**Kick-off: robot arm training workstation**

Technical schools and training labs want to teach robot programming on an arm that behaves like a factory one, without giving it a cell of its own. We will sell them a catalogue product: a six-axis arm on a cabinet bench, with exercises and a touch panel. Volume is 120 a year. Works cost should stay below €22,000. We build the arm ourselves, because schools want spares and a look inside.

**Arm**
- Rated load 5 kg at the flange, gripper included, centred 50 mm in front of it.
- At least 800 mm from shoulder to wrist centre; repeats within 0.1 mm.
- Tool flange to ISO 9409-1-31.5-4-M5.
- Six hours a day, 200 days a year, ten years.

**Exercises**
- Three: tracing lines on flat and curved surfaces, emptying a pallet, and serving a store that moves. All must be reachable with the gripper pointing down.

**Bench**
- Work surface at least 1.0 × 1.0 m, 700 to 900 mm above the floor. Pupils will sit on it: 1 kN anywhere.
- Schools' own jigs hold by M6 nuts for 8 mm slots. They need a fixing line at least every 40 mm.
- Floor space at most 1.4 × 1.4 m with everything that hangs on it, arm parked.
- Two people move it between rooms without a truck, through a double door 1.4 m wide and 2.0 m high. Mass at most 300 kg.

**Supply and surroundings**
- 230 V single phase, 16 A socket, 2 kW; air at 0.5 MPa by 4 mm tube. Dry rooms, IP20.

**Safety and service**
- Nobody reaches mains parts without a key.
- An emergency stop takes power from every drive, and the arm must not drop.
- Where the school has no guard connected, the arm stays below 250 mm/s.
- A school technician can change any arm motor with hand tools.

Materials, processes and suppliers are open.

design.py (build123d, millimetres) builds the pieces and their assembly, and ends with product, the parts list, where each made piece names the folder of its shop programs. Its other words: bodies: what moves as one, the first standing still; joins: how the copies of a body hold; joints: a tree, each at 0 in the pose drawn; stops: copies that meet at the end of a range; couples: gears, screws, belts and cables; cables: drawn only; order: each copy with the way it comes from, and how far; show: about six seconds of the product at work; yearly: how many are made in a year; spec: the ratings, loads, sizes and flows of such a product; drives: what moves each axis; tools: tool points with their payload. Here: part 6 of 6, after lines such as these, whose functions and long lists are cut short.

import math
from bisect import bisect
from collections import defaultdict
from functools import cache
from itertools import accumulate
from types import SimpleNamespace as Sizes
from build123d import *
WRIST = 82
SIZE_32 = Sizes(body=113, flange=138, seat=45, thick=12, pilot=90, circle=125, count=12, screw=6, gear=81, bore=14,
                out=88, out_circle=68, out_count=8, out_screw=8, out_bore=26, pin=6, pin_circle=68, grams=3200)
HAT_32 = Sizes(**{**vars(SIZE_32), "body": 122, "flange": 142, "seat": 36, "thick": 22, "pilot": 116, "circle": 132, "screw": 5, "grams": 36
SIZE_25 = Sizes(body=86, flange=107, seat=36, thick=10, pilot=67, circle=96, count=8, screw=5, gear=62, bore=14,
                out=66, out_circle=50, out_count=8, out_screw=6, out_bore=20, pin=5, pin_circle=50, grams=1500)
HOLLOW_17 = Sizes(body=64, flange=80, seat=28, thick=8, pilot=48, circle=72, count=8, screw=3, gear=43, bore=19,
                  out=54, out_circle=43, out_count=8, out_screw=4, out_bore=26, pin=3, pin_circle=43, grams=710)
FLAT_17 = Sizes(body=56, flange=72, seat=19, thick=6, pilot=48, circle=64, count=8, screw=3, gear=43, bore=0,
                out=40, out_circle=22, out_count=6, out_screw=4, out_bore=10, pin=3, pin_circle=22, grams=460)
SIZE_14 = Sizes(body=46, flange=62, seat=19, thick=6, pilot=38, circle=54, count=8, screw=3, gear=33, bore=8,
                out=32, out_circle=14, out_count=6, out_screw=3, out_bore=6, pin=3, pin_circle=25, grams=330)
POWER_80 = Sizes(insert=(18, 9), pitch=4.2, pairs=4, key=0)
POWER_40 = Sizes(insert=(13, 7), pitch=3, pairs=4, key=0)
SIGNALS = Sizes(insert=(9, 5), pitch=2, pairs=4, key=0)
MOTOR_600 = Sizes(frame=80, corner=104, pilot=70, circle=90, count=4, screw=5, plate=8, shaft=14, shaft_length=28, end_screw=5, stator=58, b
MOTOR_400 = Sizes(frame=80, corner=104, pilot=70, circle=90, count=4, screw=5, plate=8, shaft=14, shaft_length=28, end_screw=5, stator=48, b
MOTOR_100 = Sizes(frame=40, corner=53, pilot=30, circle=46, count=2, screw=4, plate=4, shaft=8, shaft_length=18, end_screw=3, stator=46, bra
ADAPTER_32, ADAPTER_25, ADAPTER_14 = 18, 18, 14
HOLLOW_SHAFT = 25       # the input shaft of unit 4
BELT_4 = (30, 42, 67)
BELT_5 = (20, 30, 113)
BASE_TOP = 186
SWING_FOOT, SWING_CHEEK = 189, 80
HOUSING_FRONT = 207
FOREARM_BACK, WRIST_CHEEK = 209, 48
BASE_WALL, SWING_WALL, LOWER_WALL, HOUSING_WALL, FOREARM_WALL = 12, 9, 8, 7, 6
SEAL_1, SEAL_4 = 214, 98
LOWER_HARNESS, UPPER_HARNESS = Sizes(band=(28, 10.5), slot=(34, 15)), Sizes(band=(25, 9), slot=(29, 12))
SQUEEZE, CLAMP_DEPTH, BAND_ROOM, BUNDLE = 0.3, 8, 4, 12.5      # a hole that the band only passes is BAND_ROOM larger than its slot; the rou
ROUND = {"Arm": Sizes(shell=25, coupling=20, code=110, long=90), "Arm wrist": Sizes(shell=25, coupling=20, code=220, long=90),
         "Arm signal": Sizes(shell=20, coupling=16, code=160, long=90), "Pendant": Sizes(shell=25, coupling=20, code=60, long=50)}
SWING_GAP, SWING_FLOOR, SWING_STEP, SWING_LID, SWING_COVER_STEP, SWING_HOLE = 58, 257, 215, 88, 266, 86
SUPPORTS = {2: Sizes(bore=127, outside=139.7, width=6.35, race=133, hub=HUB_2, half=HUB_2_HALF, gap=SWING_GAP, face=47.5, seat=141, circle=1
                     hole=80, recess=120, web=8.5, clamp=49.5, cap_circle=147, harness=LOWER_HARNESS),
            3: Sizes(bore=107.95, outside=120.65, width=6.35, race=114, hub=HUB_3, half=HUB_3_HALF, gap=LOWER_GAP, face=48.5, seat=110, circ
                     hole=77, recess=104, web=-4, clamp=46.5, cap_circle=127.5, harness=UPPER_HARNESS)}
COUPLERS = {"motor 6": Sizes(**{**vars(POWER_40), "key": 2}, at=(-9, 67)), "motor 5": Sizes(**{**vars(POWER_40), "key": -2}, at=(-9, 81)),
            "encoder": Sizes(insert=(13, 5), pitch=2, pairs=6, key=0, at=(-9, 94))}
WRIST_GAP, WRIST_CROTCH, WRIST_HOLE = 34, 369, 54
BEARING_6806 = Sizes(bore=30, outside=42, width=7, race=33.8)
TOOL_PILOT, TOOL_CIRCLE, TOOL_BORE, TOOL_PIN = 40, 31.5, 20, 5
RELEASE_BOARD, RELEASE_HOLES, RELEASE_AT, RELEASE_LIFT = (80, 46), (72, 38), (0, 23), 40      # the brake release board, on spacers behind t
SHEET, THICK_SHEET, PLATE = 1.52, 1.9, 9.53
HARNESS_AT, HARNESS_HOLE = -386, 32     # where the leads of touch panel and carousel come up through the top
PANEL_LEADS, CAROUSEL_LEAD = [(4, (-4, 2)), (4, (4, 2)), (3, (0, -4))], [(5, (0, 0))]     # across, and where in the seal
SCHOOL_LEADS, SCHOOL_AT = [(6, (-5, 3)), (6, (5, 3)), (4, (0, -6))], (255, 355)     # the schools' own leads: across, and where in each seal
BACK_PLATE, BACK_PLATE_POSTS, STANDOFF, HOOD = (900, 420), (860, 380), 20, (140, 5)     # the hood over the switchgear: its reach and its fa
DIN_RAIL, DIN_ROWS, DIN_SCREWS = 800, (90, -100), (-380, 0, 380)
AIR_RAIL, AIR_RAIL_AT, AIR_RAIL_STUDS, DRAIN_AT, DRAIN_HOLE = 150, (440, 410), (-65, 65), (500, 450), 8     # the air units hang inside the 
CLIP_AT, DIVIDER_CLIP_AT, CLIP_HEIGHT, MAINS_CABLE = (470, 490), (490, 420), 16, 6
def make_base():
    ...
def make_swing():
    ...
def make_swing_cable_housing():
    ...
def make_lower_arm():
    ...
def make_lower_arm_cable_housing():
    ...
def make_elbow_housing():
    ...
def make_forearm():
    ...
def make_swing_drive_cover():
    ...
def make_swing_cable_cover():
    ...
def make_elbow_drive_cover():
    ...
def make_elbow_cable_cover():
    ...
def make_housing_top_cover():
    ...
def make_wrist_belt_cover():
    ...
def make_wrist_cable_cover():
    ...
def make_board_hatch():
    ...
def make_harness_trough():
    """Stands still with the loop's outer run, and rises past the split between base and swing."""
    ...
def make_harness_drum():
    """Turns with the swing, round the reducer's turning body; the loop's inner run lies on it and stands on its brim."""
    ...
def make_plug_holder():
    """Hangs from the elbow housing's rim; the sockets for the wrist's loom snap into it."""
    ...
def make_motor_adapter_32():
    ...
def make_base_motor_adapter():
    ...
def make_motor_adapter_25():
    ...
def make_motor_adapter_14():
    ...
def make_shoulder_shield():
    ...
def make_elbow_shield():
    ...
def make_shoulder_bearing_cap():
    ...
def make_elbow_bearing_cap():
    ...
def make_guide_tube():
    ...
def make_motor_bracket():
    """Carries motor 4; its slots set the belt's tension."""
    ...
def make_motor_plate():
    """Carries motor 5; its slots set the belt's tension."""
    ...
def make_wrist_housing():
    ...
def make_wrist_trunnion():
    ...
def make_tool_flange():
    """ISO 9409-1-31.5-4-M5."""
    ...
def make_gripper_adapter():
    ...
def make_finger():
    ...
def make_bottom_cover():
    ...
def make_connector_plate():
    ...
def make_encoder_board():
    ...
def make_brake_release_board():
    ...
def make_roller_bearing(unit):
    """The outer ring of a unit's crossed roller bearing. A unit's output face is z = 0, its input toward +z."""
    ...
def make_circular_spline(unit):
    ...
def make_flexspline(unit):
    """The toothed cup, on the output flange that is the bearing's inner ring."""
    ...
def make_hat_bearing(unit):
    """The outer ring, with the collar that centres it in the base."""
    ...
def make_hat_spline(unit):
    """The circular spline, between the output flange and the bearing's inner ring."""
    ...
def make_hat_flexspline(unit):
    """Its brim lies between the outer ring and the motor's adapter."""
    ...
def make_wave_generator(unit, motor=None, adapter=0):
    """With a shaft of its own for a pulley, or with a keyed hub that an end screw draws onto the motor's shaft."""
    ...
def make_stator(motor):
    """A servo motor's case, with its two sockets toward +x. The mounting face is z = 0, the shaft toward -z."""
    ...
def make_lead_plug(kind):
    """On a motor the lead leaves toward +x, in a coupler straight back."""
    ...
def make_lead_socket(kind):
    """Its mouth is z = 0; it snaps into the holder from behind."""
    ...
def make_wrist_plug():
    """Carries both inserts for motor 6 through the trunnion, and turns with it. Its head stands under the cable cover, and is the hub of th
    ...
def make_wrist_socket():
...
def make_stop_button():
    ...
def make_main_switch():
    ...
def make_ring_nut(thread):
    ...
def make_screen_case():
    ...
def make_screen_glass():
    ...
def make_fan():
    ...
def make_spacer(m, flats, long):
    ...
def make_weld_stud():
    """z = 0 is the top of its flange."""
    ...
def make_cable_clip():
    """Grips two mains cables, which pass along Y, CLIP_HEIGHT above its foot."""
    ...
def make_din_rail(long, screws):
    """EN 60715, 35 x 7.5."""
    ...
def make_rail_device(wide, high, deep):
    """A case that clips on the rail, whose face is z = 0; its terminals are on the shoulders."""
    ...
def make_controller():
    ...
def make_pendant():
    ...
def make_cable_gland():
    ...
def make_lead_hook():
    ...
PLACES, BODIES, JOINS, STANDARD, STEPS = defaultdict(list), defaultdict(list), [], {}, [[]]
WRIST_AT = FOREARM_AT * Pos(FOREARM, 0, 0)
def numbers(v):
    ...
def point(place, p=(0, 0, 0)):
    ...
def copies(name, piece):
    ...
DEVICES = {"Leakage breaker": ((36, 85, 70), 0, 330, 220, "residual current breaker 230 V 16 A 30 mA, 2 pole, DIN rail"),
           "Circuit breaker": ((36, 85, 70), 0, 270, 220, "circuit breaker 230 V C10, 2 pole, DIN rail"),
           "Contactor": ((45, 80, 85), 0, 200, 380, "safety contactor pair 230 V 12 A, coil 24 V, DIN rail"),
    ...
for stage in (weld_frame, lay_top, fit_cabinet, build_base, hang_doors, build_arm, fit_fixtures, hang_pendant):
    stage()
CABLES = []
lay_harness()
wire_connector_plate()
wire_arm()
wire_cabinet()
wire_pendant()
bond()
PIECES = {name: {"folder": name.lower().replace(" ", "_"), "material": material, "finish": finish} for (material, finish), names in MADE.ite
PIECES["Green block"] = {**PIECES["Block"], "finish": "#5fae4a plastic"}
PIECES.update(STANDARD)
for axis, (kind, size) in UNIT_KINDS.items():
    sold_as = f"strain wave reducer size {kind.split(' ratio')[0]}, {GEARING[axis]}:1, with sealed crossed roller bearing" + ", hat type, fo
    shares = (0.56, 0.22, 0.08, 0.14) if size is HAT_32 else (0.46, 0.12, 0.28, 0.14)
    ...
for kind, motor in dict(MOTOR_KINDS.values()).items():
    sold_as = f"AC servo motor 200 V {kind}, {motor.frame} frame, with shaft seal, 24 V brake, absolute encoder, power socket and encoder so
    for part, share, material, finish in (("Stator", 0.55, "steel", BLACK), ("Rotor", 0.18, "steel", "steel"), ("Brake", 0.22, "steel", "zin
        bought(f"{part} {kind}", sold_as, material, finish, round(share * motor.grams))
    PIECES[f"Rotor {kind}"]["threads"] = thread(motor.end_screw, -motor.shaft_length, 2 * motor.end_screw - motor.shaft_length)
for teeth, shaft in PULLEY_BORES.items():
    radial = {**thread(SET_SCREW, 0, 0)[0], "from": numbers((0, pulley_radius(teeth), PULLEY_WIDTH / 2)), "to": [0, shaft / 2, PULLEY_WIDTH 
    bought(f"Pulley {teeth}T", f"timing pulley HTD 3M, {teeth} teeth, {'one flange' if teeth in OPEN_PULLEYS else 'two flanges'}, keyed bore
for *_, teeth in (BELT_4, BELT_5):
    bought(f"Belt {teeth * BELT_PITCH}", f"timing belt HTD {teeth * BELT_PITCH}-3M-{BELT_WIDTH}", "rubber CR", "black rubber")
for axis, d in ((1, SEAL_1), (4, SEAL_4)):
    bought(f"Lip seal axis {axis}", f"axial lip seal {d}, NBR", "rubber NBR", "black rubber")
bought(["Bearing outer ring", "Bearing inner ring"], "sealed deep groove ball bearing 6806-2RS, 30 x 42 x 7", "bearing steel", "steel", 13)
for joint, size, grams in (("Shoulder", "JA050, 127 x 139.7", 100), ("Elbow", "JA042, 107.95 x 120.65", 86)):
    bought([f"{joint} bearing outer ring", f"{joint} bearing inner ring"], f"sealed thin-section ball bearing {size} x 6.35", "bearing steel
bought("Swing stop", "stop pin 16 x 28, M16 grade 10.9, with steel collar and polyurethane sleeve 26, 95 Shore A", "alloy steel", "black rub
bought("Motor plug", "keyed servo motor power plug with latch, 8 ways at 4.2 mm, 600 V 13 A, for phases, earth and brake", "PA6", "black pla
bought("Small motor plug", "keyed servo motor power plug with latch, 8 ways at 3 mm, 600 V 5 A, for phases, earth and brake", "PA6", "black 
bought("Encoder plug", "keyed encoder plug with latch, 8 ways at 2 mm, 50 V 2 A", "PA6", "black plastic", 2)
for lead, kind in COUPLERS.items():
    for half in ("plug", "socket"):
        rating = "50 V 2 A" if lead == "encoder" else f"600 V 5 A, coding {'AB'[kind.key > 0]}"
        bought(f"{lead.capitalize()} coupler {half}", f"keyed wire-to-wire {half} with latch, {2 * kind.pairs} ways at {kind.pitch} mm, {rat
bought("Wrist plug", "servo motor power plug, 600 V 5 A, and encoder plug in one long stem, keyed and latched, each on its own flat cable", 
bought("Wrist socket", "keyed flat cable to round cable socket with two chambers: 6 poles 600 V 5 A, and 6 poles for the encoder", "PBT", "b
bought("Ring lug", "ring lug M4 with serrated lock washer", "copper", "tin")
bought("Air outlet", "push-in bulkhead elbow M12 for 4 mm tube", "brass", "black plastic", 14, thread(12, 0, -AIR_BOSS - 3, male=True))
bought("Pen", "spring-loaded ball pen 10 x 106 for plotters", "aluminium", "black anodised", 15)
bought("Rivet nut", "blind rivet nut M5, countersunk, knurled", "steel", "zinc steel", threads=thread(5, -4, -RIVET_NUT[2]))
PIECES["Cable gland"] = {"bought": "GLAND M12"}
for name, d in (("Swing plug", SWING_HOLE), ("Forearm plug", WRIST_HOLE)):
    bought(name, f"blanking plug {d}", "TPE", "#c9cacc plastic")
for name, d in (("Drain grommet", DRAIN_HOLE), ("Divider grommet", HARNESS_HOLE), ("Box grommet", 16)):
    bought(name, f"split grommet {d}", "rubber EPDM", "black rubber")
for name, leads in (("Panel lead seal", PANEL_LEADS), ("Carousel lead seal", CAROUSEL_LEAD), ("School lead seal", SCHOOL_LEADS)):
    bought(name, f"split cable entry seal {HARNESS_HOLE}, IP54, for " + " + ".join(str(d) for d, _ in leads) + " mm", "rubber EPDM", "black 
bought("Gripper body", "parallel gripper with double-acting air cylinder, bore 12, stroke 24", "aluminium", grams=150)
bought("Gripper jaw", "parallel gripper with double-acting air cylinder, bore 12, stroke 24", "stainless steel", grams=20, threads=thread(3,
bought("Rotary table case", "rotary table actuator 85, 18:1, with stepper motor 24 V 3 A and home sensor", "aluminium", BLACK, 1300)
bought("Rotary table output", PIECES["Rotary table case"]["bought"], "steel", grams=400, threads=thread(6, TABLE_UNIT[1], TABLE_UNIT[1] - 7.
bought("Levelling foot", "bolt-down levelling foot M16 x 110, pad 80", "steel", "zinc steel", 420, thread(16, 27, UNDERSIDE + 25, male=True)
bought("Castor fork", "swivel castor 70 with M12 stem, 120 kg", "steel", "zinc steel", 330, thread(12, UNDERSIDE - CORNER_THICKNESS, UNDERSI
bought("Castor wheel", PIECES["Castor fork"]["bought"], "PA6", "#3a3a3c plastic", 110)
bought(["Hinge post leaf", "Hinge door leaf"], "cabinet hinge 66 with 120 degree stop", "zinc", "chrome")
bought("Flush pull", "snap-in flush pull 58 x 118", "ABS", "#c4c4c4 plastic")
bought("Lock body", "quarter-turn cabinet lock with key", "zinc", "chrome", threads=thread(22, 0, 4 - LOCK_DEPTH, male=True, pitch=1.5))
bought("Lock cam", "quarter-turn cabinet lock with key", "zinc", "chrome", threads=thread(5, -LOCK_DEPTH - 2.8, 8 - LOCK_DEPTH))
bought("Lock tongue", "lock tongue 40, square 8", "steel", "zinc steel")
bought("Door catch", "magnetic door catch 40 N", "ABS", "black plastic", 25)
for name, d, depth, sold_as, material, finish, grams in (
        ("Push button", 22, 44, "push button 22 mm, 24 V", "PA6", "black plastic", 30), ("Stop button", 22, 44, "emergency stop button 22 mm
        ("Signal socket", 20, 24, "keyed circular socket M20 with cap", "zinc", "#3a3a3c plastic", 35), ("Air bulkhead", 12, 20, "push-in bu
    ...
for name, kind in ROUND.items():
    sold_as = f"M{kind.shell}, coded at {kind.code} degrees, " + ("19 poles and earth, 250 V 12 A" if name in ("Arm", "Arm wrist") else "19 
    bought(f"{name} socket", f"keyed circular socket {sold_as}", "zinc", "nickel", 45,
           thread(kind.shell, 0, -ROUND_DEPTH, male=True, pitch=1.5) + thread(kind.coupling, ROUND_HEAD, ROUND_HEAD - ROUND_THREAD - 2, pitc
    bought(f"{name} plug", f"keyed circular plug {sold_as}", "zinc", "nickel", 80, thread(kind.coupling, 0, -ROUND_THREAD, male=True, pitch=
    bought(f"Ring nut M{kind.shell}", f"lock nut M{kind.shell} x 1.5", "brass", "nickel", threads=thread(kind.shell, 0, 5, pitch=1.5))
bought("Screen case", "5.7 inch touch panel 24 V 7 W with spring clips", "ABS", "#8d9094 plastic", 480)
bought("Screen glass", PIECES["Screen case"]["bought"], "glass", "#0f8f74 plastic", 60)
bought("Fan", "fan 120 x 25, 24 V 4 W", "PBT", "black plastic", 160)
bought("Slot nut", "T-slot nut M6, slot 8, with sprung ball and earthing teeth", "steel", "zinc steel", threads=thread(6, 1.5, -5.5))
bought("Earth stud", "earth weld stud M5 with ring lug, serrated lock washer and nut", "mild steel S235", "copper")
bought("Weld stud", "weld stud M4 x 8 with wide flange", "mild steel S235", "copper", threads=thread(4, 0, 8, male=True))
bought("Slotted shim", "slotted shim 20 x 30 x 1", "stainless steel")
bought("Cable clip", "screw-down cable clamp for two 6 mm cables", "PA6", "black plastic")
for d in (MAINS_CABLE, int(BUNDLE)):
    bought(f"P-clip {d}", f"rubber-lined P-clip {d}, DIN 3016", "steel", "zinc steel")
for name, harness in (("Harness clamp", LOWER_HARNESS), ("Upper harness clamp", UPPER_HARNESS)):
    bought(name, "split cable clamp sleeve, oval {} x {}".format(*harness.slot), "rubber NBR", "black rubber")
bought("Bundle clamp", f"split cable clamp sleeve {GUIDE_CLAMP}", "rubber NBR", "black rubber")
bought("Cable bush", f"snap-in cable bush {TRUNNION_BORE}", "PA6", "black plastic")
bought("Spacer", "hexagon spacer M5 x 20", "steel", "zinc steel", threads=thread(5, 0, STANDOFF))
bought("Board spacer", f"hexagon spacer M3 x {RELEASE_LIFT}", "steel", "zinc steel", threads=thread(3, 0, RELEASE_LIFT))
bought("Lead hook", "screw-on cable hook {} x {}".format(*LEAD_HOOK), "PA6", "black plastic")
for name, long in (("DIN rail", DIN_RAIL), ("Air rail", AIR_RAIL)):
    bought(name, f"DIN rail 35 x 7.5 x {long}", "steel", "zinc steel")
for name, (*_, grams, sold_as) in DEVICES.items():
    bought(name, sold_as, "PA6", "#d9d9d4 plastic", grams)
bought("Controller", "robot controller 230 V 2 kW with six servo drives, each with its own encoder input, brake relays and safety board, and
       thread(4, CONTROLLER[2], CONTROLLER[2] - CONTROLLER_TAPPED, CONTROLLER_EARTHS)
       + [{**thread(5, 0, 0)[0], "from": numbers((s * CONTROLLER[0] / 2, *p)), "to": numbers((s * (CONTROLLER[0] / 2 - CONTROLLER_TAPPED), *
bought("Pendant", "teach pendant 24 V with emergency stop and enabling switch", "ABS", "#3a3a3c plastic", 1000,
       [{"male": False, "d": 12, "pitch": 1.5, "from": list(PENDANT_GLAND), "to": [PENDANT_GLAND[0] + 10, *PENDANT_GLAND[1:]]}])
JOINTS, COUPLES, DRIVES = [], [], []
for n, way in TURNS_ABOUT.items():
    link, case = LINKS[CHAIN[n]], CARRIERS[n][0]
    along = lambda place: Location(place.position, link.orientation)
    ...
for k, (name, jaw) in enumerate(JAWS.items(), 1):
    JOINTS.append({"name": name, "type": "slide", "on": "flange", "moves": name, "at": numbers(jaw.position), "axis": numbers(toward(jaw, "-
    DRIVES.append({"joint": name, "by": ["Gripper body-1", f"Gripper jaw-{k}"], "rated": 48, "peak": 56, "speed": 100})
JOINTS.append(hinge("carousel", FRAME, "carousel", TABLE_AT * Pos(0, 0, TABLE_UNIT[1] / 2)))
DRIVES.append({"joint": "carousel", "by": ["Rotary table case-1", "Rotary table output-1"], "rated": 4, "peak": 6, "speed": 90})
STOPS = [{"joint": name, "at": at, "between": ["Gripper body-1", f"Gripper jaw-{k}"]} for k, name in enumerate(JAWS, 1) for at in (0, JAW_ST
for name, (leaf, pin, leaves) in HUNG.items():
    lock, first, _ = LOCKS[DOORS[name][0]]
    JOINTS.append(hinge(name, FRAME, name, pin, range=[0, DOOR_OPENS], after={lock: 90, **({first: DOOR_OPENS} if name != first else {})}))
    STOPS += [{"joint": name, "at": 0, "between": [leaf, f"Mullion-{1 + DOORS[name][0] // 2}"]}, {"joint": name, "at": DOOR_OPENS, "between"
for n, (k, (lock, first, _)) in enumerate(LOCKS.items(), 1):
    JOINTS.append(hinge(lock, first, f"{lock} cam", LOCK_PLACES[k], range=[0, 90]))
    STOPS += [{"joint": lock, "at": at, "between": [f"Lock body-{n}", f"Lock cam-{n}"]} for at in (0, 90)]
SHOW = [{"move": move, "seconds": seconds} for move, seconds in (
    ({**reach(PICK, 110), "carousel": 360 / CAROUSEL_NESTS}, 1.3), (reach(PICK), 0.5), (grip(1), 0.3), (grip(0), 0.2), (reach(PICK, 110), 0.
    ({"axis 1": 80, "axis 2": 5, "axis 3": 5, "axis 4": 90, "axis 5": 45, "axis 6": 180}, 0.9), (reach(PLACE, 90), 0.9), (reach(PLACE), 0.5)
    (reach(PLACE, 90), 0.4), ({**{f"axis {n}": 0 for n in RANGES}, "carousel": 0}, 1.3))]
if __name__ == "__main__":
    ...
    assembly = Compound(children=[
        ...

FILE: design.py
        *copies("School lead seal", make_lead_seal(SCHOOL_LEADS)),  # School lead seal
        *copies("Panel lead seal", make_lead_seal(PANEL_LEADS)),  # Panel lead seal
        *copies("Carousel lead seal", make_lead_seal(CAROUSEL_LEAD)),  # Carousel lead seal
        *copies("Arm bolt spacer", make_arm_bolt_spacer()),  # Arm bolt spacer
        *copies("Mounting plate", make_mounting_plate()),  # Mounting plate
        *copies("Floor", make_floor()),  # Floor
        *copies("Drain grommet", make_grommet(DRAIN_HOLE, SHEET)),  # Drain grommet
        *copies("Divider", make_divider()),  # Divider
        *copies("Slotted shim", make_slotted_shim()),  # Slotted shim
        *copies("Cable clip", make_cable_clip()),  # Cable clip
        *copies("Divider grommet", make_grommet(HARNESS_HOLE, SHEET)),  # Divider grommet
        *copies("Spacer", make_spacer(5, 8, STANDOFF)),  # Spacer
        *copies("Electrical plate", make_electrical_plate()),  # Electrical plate
        *copies("DIN rail", make_din_rail(DIN_RAIL, DIN_SCREWS)),  # DIN rail
        *copies("Air rail", make_din_rail(AIR_RAIL, AIR_RAIL_STUDS)),  # Air rail
        *copies("Leakage breaker", make_rail_device(*DEVICES["Leakage breaker"][0])),  # Leakage breaker
        *copies("Circuit breaker", make_rail_device(*DEVICES["Circuit breaker"][0])),  # Circuit breaker
        *copies("Contactor", make_rail_device(*DEVICES["Contactor"][0])),  # Contactor
        *copies("Power supply", make_rail_device(*DEVICES["Power supply"][0])),  # Power supply
        *copies("Safety relay", make_rail_device(*DEVICES["Safety relay"][0])),  # Safety relay
        *copies("PLC", make_rail_device(*DEVICES["PLC"][0])),  # PLC
        *copies("Stepper driver", make_rail_device(*DEVICES["Stepper driver"][0])),  # Stepper driver
        *copies("Terminal strip", make_rail_device(*DEVICES["Terminal strip"][0])),  # Terminal strip
        *copies("Encoder battery", make_rail_device(*DEVICES["Encoder battery"][0])),  # Encoder battery
        *copies("Solenoid valve", make_rail_device(*DEVICES["Solenoid valve"][0])),  # Solenoid valve
        *copies("Filter regulator", make_rail_device(*DEVICES["Filter regulator"][0])),  # Filter regulator
        *copies("Controller", make_controller()),  # Controller
        *copies("Controller bracket", make_controller_bracket()),  # Controller bracket
        *copies("Pendant panel", make_pendant_panel()),  # Pendant panel
        *copies("Pendant socket", make_round_socket(ROUND["Pendant"])),  # Pendant socket
        *copies("Pendant plug", make_round_plug(ROUND["Pendant"])),  # Pendant plug
        *copies("Lead hook", make_lead_hook()),  # Lead hook
        *copies("Pendant holster", make_pendant_holster()),  # Pendant holster
        *copies("Pendant", make_pendant()),  # Pendant
        *copies("Cable gland", make_cable_gland()),  # Cable gland
        *copies("Vent panel", make_vent_panel()),  # Vent panel
        *copies("Fan", make_fan()),  # Fan
        *copies("Weld stud", make_weld_stud()),  # Weld stud
        *copies("P-clip 6", make_p_clip(MAINS_CABLE)),  # P-clip 6
        *copies("Service panel", make_service_panel()),  # Service panel
        *copies("Air bulkhead", make_panel_part(*PANEL_PARTS["Air bulkhead"])),  # Air bulkhead
        *copies("Ring nut M12", make_ring_nut(12)),  # Ring nut M12
        *copies("Mains inlet", make_panel_part(*PANEL_PARTS["Mains inlet"])),  # Mains inlet
        *copies("Ring nut M32", make_ring_nut(32)),  # Ring nut M32
        *copies("Signal socket", make_panel_part(*PANEL_PARTS["Signal socket"])),  # Signal socket
        *copies("Ring nut M20", make_ring_nut(20)),  # Ring nut M20
        *copies("Door catch", make_door_catch()),  # Door catch
        *copies("Switch door", make_switch_door()),  # Switch door
        *copies("Flush pull", make_flush_pull()),  # Flush pull
        *copies("Hinge post leaf", make_hinge_post_leaf()),  # Hinge post leaf
        *copies("Hinge door leaf", make_hinge_door_leaf()),  # Hinge door leaf
        *copies("Main switch", make_main_switch()),  # Main switch
        *copies("Lock body", make_lock_body()),  # Lock body
        *copies("Lock cam", make_lock_cam()),  # Lock cam
        *copies("Ring nut M22", make_ring_nut(22)),  # Ring nut M22
        *copies("Lock tongue", make_lock_tongue()),  # Lock tongue
        *copies("Plain door", make_plain_door()),  # Plain door
        *copies("Door hook", make_door_hook()),  # Door hook
        *copies("Lock door", make_lock_door()),  # Lock door
        *copies("Base", make_base()),  # Base
        *copies("Circular spline 32", make_hat_spline(HAT_32)),  # Circular spline 32
        *copies("Roller bearing 32", make_hat_bearing(HAT_32)),  # Roller bearing 32
        *copies("Flexspline 32", make_hat_flexspline(HAT_32)),  # Flexspline 32
        *copies("O-ring 116", make_o_ring(116)),  # O-ring 116
        *copies("Base motor adapter", make_base_motor_adapter()),  # Base motor adapter
        *copies("O-ring 90", make_o_ring(90)),  # O-ring 90
        *copies("Motor adapter 32", make_motor_adapter_32()),  # Motor adapter 32
        *copies("O-ring 74", make_o_ring(74)),  # O-ring 74
        *copies("Stator 600 W", make_stator(MOTOR_600)),  # Stator 600 W
        *copies("Rotor 600 W", make_rotor(MOTOR_600)),  # Rotor 600 W
        *copies("Brake 600 W", make_brake(MOTOR_600)),  # Brake 600 W
        *copies("Encoder 600 W", make_encoder(MOTOR_600)),  # Encoder 600 W
        *copies("Wave generator 32", make_wave_generator(HAT_32, MOTOR_600, ADAPTER_32)),  # Wave generator 32
        *copies("Motor plug", make_lead_plug(POWER_80)),  # Motor plug
        *copies("Small motor plug", make_lead_plug(POWER_40)),  # Small motor plug
        *copies("Encoder plug", make_lead_plug(SIGNALS)),  # Encoder plug
        *copies("Harness trough", make_harness_trough()),  # Harness trough
        *copies("Harness drum", make_harness_drum()),  # Harness drum
        *copies("Bottom cover", make_bottom_cover()),  # Bottom cover
        *copies("Arm socket", make_round_socket(ROUND["Arm"])),  # Arm socket
        *copies("Arm wrist socket", make_round_socket(ROUND["Arm wrist"])),  # Arm wrist socket
        *copies("Arm signal socket", make_round_socket(ROUND["Arm signal"])),  # Arm signal socket
        *copies("Ring nut M25", make_ring_nut(25)),  # Ring nut M25
        *copies("Arm air union", make_panel_part(*PANEL_PARTS["Arm air union"])),  # Arm air union
        *copies("Arm plug", make_round_plug(ROUND["Arm"])),  # Arm plug
        *copies("Arm wrist plug", make_round_plug(ROUND["Arm wrist"])),  # Arm wrist plug
        *copies("Arm signal plug", make_round_plug(ROUND["Arm signal"])),  # Arm signal plug
        *copies("Lip seal axis 1", make_lip_seal(SEAL_1, SWING_FOOT - BASE_TOP)),  # Lip seal axis 1
        *copies("Swing stop", make_swing_stop()),  # Swing stop
        *copies("Connector plate", make_connector_plate()),  # Connector plate
        *copies("Spare air port", make_panel_part(*PANEL_PARTS["Spare air port"])),  # Spare air port
        *copies("Brake key switch", make_brake_key_switch()),  # Brake key switch
        *copies("Board spacer", make_spacer(3, 5.5, RELEASE_LIFT)),  # Board spacer
        *copies("Brake release board", make_brake_release_board()),  # Brake release board
        *copies("Push button", make_panel_part(*PANEL_PARTS["Push button"], switch=True)),  # Push button
        *copies("Swing", make_swing()),  # Swing
        *copies("Swing plug", make_blanking_plug(SWING_HOLE, SWING_WALL - 1)),  # Swing plug
        *copies("Ring lug", make_ring_lug()),  # Ring lug
        *copies("Lower arm", make_lower_arm()),  # Lower arm
        *copies("Circular spline 32 ratio 120", make_circular_spline(SIZE_32)),  # Circular spline 32 ratio 120
        *copies("Roller bearing 32 ratio 120", make_roller_bearing(SIZE_32)),  # Roller bearing 32 ratio 120
        *copies("Flexspline 32 ratio 120", make_flexspline(SIZE_32)),  # Flexspline 32 ratio 120
        *copies("Wave generator 32 ratio 120", make_wave_generator(SIZE_32, MOTOR_600, ADAPTER_32)),  # Wave generator 32 ratio 120
        *copies("Swing cable housing", make_swing_cable_housing()),  # Swing cable housing
        *copies("Shoulder shield", make_shoulder_shield()),  # Shoulder shield
        *copies("Shoulder bearing cap", make_shoulder_bearing_cap()),  # Shoulder bearing cap
        *copies("Shoulder bearing outer ring", make_support_ring(SUPPORTS[2], True)),  # Shoulder bearing outer ring
        *copies("Shoulder bearing inner ring", make_support_ring(SUPPORTS[2], False)),  # Shoulder bearing inner ring
        *copies("Harness clamp", make_harness_clamp(LOWER_HARNESS)),  # Harness clamp
        *copies("Upper harness clamp", make_harness_clamp(UPPER_HARNESS)),  # Upper harness clamp
        *copies("Elbow housing", make_elbow_housing()),  # Elbow housing
        *copies("Circular spline 25", make_circular_spline(SIZE_25)),  # Circular spline 25
        *copies("Roller bearing 25", make_roller_bearing(SIZE_25)),  # Roller bearing 25
        *copies("Flexspline 25", make_flexspline(SIZE_25)),  # Flexspline 25
        *copies("O-ring 67", make_o_ring(67)),  # O-ring 67
        *copies("Motor adapter 25", make_motor_adapter_25()),  # Motor adapter 25
        *copies("Stator 400 W", make_stator(MOTOR_400)),  # Stator 400 W
        *copies("Rotor 400 W", make_rotor(MOTOR_400)),  # Rotor 400 W
        *copies("Brake 400 W", make_brake(MOTOR_400)),  # Brake 400 W
        *copies("Encoder 400 W", make_encoder(MOTOR_400)),  # Encoder 400 W
        *copies("Wave generator 25", make_wave_generator(SIZE_25, MOTOR_400, ADAPTER_25)),  # Wave generator 25
        *copies("Lower arm cable housing", make_lower_arm_cable_housing()),  # Lower arm cable housing
        *copies("Elbow shield", make_elbow_shield()),  # Elbow shield
        *copies("Elbow bearing cap", make_elbow_bearing_cap()),  # Elbow bearing cap
        *copies("Elbow bearing outer ring", make_support_ring(SUPPORTS[3], True)),  # Elbow bearing outer ring
        *copies("Elbow bearing inner ring", make_support_ring(SUPPORTS[3], False)),  # Elbow bearing inner ring
        *copies("Circular spline 17 hollow", make_circular_spline(HOLLOW_17)),  # Circular spline 17 hollow
        *copies("Roller bearing 17 hollow", make_roller_bearing(HOLLOW_17)),  # Roller bearing 17 hollow
        *copies("Flexspline 17 hollow", make_flexspline(HOLLOW_17)),  # Flexspline 17 hollow
        *copies("Wave generator 17 hollow", make_wave_generator(HOLLOW_17)),  # Wave generator 17 hollow
        *copies("Pulley 42T", make_pulley(BELT_4[1], HOLLOW_SHAFT)),  # Pulley 42T
        *copies("Motor bracket", make_motor_bracket()),  # Motor bracket
        *copies("Stator 100 W", make_stator(MOTOR_100)),  # Stator 100 W
        *copies("Rotor 100 W", make_rotor(MOTOR_100)),  # Rotor 100 W
        *copies("Brake 100 W", make_brake(MOTOR_100)),  # Brake 100 W
        *copies("Encoder 100 W", make_encoder(MOTOR_100)),  # Encoder 100 W
        *copies("Pulley 30T", make_pulley(BELT_4[0], MOTOR_100.shaft)),  # Pulley 30T
        *copies("Belt 201", make_belt(BELT_4)),  # Belt 201
        *copies("P-clip 12", make_p_clip(BUNDLE)),  # P-clip 12
        *copies("Plug holder", make_plug_holder()),  # Plug holder
        *copies("Motor 5 coupler socket", make_lead_socket(COUPLERS["motor 5"])),  # Motor 5 coupler socket
        *copies("Motor 5 coupler plug", make_lead_plug(COUPLERS["motor 5"])),  # Motor 5 coupler plug
        *copies("Motor 6 coupler socket", make_lead_socket(COUPLERS["motor 6"])),  # Motor 6 coupler socket
        *copies("Motor 6 coupler plug", make_lead_plug(COUPLERS["motor 6"])),  # Motor 6 coupler plug
        *copies("Encoder coupler socket", make_lead_socket(COUPLERS["encoder"])),  # Encoder coupler socket
        *copies("Encoder coupler plug", make_lead_plug(COUPLERS["encoder"])),  # Encoder coupler plug
        *copies("Forearm", make_forearm()),  # Forearm
        *copies("Lip seal axis 4", make_lip_seal(SEAL_4, FOREARM_BACK - HOUSING_FRONT)),  # Lip seal axis 4
        *copies("Guide tube", make_guide_tube()),  # Guide tube
        *copies("Bundle clamp", make_bundle_clamp()),  # Bundle clamp
        *copies("Air outlet", make_air_outlet()),  # Air outlet
        *copies("Forearm plug", make_blanking_plug(WRIST_HOLE, FOREARM_WALL)),  # Forearm plug
        *copies("Wrist housing", make_wrist_housing()),  # Wrist housing
        *copies("Circular spline 17 flat", make_circular_spline(FLAT_17)),  # Circular spline 17 flat
        *copies("Roller bearing 17 flat", make_roller_bearing(FLAT_17)),  # Roller bearing 17 flat
        *copies("Flexspline 17 flat", make_flexspline(FLAT_17)),  # Flexspline 17 flat
        *copies("Wave generator 17 flat", make_wave_generator(FLAT_17)),  # Wave generator 17 flat
        *copies("Bearing outer ring", make_bearing_ring(BEARING_6806, True)),  # Bearing outer ring
        *copies("Bearing inner ring", make_bearing_ring(BEARING_6806, False)),  # Bearing inner ring
        *copies("Wrist trunnion", make_wrist_trunnion()),  # Wrist trunnion
        *copies("Cable bush", make_cable_bush()),  # Cable bush
        *copies("Motor plate", make_motor_plate()),  # Motor plate
        *copies("Pulley 20T", make_pulley(BELT_5[0], MOTOR_100.shaft)),  # Pulley 20T
        *copies("Belt 339", make_belt(BELT_5)),  # Belt 339
        *copies("Circular spline 14", make_circular_spline(SIZE_14)),  # Circular spline 14
        *copies("Roller bearing 14", make_roller_bearing(SIZE_14)),  # Roller bearing 14
        *copies("Flexspline 14", make_flexspline(SIZE_14)),  # Flexspline 14
        *copies("O-ring 38", make_o_ring(38)),  # O-ring 38
        *copies("Motor adapter 14", make_motor_adapter_14()),  # Motor adapter 14
        *copies("O-ring 34", make_o_ring(34)),  # O-ring 34
        *copies("Wave generator 14", make_wave_generator(SIZE_14, MOTOR_100, ADAPTER_14)),  # Wave generator 14
        *copies("Wrist plug", make_wrist_plug()),  # Wrist plug
        *copies("Wrist socket", make_wrist_socket()),  # Wrist socket
        *copies("Tool flange", make_tool_flange()),  # Tool flange
        *copies("Gripper adapter", make_gripper_adapter()),  # Gripper adapter
        *copies("Gripper body", make_gripper_body()),  # Gripper body
        *copies("Gripper jaw", make_gripper_jaw()),  # Gripper jaw
        *copies("Finger", make_finger()),  # Finger
        *copies("Board hatch", make_board_hatch()),  # Board hatch
        *copies("Encoder board", make_encoder_board()),  # Encoder board
        *copies("Swing drive cover", make_swing_drive_cover()),  # Swing drive cover
        *copies("Swing cable cover", make_swing_cable_cover()),  # Swing cable cover
        *copies("Elbow drive cover", make_elbow_drive_cover()),  # Elbow drive cover
        *copies("Elbow cable cover", make_elbow_cable_cover()),  # Elbow cable cover
        *copies("Housing top cover", make_housing_top_cover()),  # Housing top cover
        *copies("Wrist belt cover", make_wrist_belt_cover()),  # Wrist belt cover
        *copies("Wrist cable cover", make_wrist_cable_cover()),  # Wrist cable cover
        *copies("Tracing leg", make_tracing_leg()),  # Tracing leg
        *copies("Pallet leg", make_pallet_leg()),  # Pallet leg
        *copies("Carousel leg", make_carousel_leg()),  # Carousel leg
        *copies("Panel post", make_panel_post()),  # Panel post
        *copies("Tracing plate", make_tracing_plate()),  # Tracing plate
        *copies("Paper clamp", make_paper_clamp()),  # Paper clamp
        *copies("Rear plate", make_rear_plate()),  # Rear plate
        *copies("Curved block", make_curved_block()),  # Curved block
        *copies("Pen holder", make_pen_holder()),  # Pen holder
        *copies("Pen", make_pen()),  # Pen
        *copies("Pallet plate", make_pallet_plate()),  # Pallet plate
        *copies("Block", make_block()),  # Block
        *copies("Carousel base", make_carousel_base()),  # Carousel base
        *copies("Rotary table case", make_table_case()),  # Rotary table case
        *copies("Rotary table output", make_table_output()),  # Rotary table output
        *copies("Carousel disc", make_carousel_disc()),  # Carousel disc
        *copies("Green block", make_block()),  # Green block
        *copies("Panel box", make_panel_box()),  # Panel box
        *copies("Panel box side", make_panel_box_side()),  # Panel box side
        *copies("Screen case", make_screen_case()),  # Screen case
        *copies("Screen glass", make_screen_glass()),  # Screen glass
        *copies("Stop button", make_stop_button()),  # Stop button
        *copies("Box grommet", make_grommet(16, SHEET)),  # Box grommet
        *copies("Panel box back", make_panel_box_back()),  # Panel box back
        *copies("Button screw M3x6", make_button_screw(3, 6)),  # Button screw M3x6
        *copies("Button screw M3x8", make_button_screw(3, 8)),  # Button screw M3x8
        *copies("Button screw M4x6", make_button_screw(4, 6)),  # Button screw M4x6

        *copies("Button screw M4x8", make_button_screw(4, 8)),  # Button screw M4x8
        *copies("Button screw M4x10", make_button_screw(4, 10)),  # Button screw M4x10
        *copies("Button screw M4x12", make_button_screw(4, 12)),  # Button screw M4x12
        *copies("Button screw M4x30", make_button_screw(4, 30)),  # Button screw M4x30
        *copies("Button screw M5x10", make_button_screw(5, 10)),  # Button screw M5x10
        *copies("Button screw M5x12", make_button_screw(5, 12)),  # Button screw M5x12
        *copies("Button screw M5x16", make_button_screw(5, 16)),  # Button screw M5x16
        *copies("Button screw M5x20", make_button_screw(5, 20)),  # Button screw M5x20
        *copies("Button screw M5x25", make_button_screw(5, 25)),  # Button screw M5x25
        *copies("Button screw M6x12", make_button_screw(6, 12)),  # Button screw M6x12
        *copies("Cap screw M3x6", make_cap_screw(3, 6)),  # Cap screw M3x6
        *copies("Cap screw M3x8", make_cap_screw(3, 8)),  # Cap screw M3x8
        *copies("Cap screw M3x10", make_cap_screw(3, 10)),  # Cap screw M3x10
        *copies("Cap screw M3x12", make_cap_screw(3, 12)),  # Cap screw M3x12
        *copies("Cap screw M3x14", make_cap_screw(3, 14)),  # Cap screw M3x14
        *copies("Cap screw M3x25", make_cap_screw(3, 25)),  # Cap screw M3x25
        *copies("Cap screw M4x8", make_cap_screw(4, 8)),  # Cap screw M4x8
        *copies("Cap screw M4x10", make_cap_screw(4, 10)),  # Cap screw M4x10
        *copies("Cap screw M4x12", make_cap_screw(4, 12)),  # Cap screw M4x12
        *copies("Cap screw M4x16", make_cap_screw(4, 16)),  # Cap screw M4x16
        *copies("Cap screw M4x20", make_cap_screw(4, 20)),  # Cap screw M4x20
        *copies("Cap screw M4x25", make_cap_screw(4, 25)),  # Cap screw M4x25
        *copies("Cap screw M5x10", make_cap_screw(5, 10)),  # Cap screw M5x10
        *copies("Cap screw M5x12", make_cap_screw(5, 12)),  # Cap screw M5x12
        *copies("Cap screw M5x16", make_cap_screw(5, 16)),  # Cap screw M5x16
        *copies("Cap screw M5x30", make_cap_screw(5, 30)),  # Cap screw M5x30
        *copies("Cap screw M5x35", make_cap_screw(5, 35)),  # Cap screw M5x35
        *copies("Cap screw M5x50", make_cap_screw(5, 50)),  # Cap screw M5x50
        *copies("Cap screw M6x25", make_cap_screw(6, 25)),  # Cap screw M6x25
        *copies("Cap screw M6x45", make_cap_screw(6, 45)),  # Cap screw M6x45
        *copies("Cap screw M6x85", make_cap_screw(6, 85)),  # Cap screw M6x85
        *copies("Cap screw M8x20", make_cap_screw(8, 20)),  # Cap screw M8x20
        *copies("Cap screw M8x25", make_cap_screw(8, 25)),  # Cap screw M8x25
        *copies("Cap screw M10x140", make_cap_screw(10, 140)),  # Cap screw M10x140
        *copies("Cap screw M12x45", make_cap_screw(12, 45)),  # Cap screw M12x45
        *copies("Clinch nut M3", make_clinch_nut(3)),  # Clinch nut M3
        *copies("Clinch nut M4", make_clinch_nut(4)),  # Clinch nut M4
        *copies("Dowel 3x8", make_dowel(3, 8)),  # Dowel 3x8
        *copies("Dowel 5x12", make_dowel(5, 12)),  # Dowel 5x12
        *copies("Dowel 5x14", make_dowel(5, 14)),  # Dowel 5x14
        *copies("Dowel 6x16", make_dowel(6, 16)),  # Dowel 6x16
        *copies("Dowel 8x20", make_dowel(8, 20)),  # Dowel 8x20
        *copies("Lock nut M10", make_lock_nut(10)),  # Lock nut M10
        *copies("Nut M4", make_nut(4)),  # Nut M4
        *copies("Nut M5", make_nut(5)),  # Nut M5
        *copies("Nut M16", make_nut(16)),  # Nut M16
        *copies("Set screw M3x3", make_set_screw(3, 3)),  # Set screw M3x3
        *copies("Set screw M4x12", make_set_screw(4, 12)),  # Set screw M4x12
        *copies("Stud M6x20", make_stud(6, 20)),  # Stud M6x20
        *copies("Sunk screw M6x16", make_sunk_screw(6, 16)),  # Sunk screw M6x16
        *copies("Sunk screw M6x20", make_sunk_screw(6, 20)),  # Sunk screw M6x20
        *copies("Tapping screw 2.9x9.5", make_tapping_screw(2.9, 9.5)),  # Tapping screw 2.9x9.5
        *copies("Washer M6", make_washer(6)),  # Washer M6
        *copies("Washer M10", make_washer(10)),  # Washer M10
        *copies("Washer M12", make_washer(12)),  # Washer M12
    ])

product = {
    "name": "Robot arm training workstation",
    "yearly": 120,
    "pieces": PIECES,
    "bodies": dict(BODIES),
    "joins": JOINS,
    "joints": JOINTS,
    "stops": STOPS,
    "couples": COUPLES,
    "drives": DRIVES,
    "tools": [{"on": "Tool flange-1", "at": numbers(point(WRIST_AT, (WRIST, 0, 0))), "payload_kg": 5}],
    # Supply rails:
    #   230 V 16 A   mains inlet, main switch on the door, 30 mA leakage breaker, C10 breaker (1.5 mm2); then the 24 V supply, the controller's logic and the contactor pair
    #   230 V 10 A   contactor pair to the controller's six drives, which give 200 V: 3.8 A rated and 11.4 A peak (axes 1, 2), 2.8 and 8.4 A (3), 1 and 3 A (4 to 6)
    #   24 V 5 A     power supply to the fused ways of the terminal strip: PLC 0.5 A, touch panel 0.3 A, stepper driver 3 A, relay and coils 0.4 A, valve 0.05 A, two fans 0.35 A
    #   24 V 3 A     controller to the six brakes (0.3 to 0.45 A each, 2.2 A in all), to the brake release board, and to the encoder board, which gives each encoder 5 V 0.07 A through its own fuse
    #   3.6 V 0.3 mA encoder battery, by the controller's signal socket to the board: three years with the mains off; the board's own cell lasts five days with the arm unplugged
    #   earth        inlet to the frame; from there a lead to each door and panel, the controller and the terminal strip; from the strip to controller, power supply and panel box;
    #                the top by its slot nuts; each link of the arm from the controller, by a core in its motor's lead, and the swing, which has no motor, by a lead of its own;
    #                the cable housings are bolted to their links on bare faces
    # Motors and brakes 1 to 6: drives and brake relays 1 to 6 of the controller, by two orange cables to the plugs under the base, and from there by a lead each (0.75 mm2 to axes 1 to 3).
    # The two motor plugs under the base are coded differently, and the signal plug is a size smaller. Leads 5 and 6 are parted by couplers in the elbow housing.
    # Encoders 1 to 6: plugs J2 to J7 of the encoder board. Each keeps a pair of its own through J1, the trunk and the signal plug to its own drive, at the encoder's full rate.
    # Brake release: 24 V from the service socket (J1) or the signal socket (J3), each by its own fuse, pole of the key switch (J2) and six diodes, and from J4 to the brake contacts of both motor sockets.
    # So the key lifts all six brakes with the controller dead or the arm unplugged, and the arm must be held first. The key springs back, and stays with the teacher.
    # Stop buttons: the panel's goes in two channels to the safety relay, and so does the pendant's, through the controller and the grey cable. The relay drops
    # the contactor pair and the stepper driver's supply, so all drives lose power and the brakes close; the valve stays as it is, so the gripper keeps its hold.
    # The socket in the side takes the user's guard or scanner: without it the controller allows only 250 mm/s, under the pendant's enabling switch.
    # Pendant: its lead to the socket in the left side, and from there to the controller.
    # Start and reset buttons and touch panel: PLC inputs and its network port. Carousel motor and home sensor: stepper driver and a PLC input, by one cable.
    # Gripper: union in the side, filter regulator and 5/2 valve (two PLC outputs) in the rear bay, blue twin tube, 0.5 MPa.
    # Fans: terminal strip. The grey cable also joins PLC and controller.
    "cables": CABLES,
    "order": STEPS[0],
    "show": SHOW,
    # The mass is an estimate: the 54 kg arm, the 30 kg controller, and the bench with its fixtures.
    "spec": {"grams": 260000, "volts": 230, "watts": 2000, "ip": 20, "mates": [["Tool flange-1", f"PCD {TOOL_CIRCLE}"]]},
}
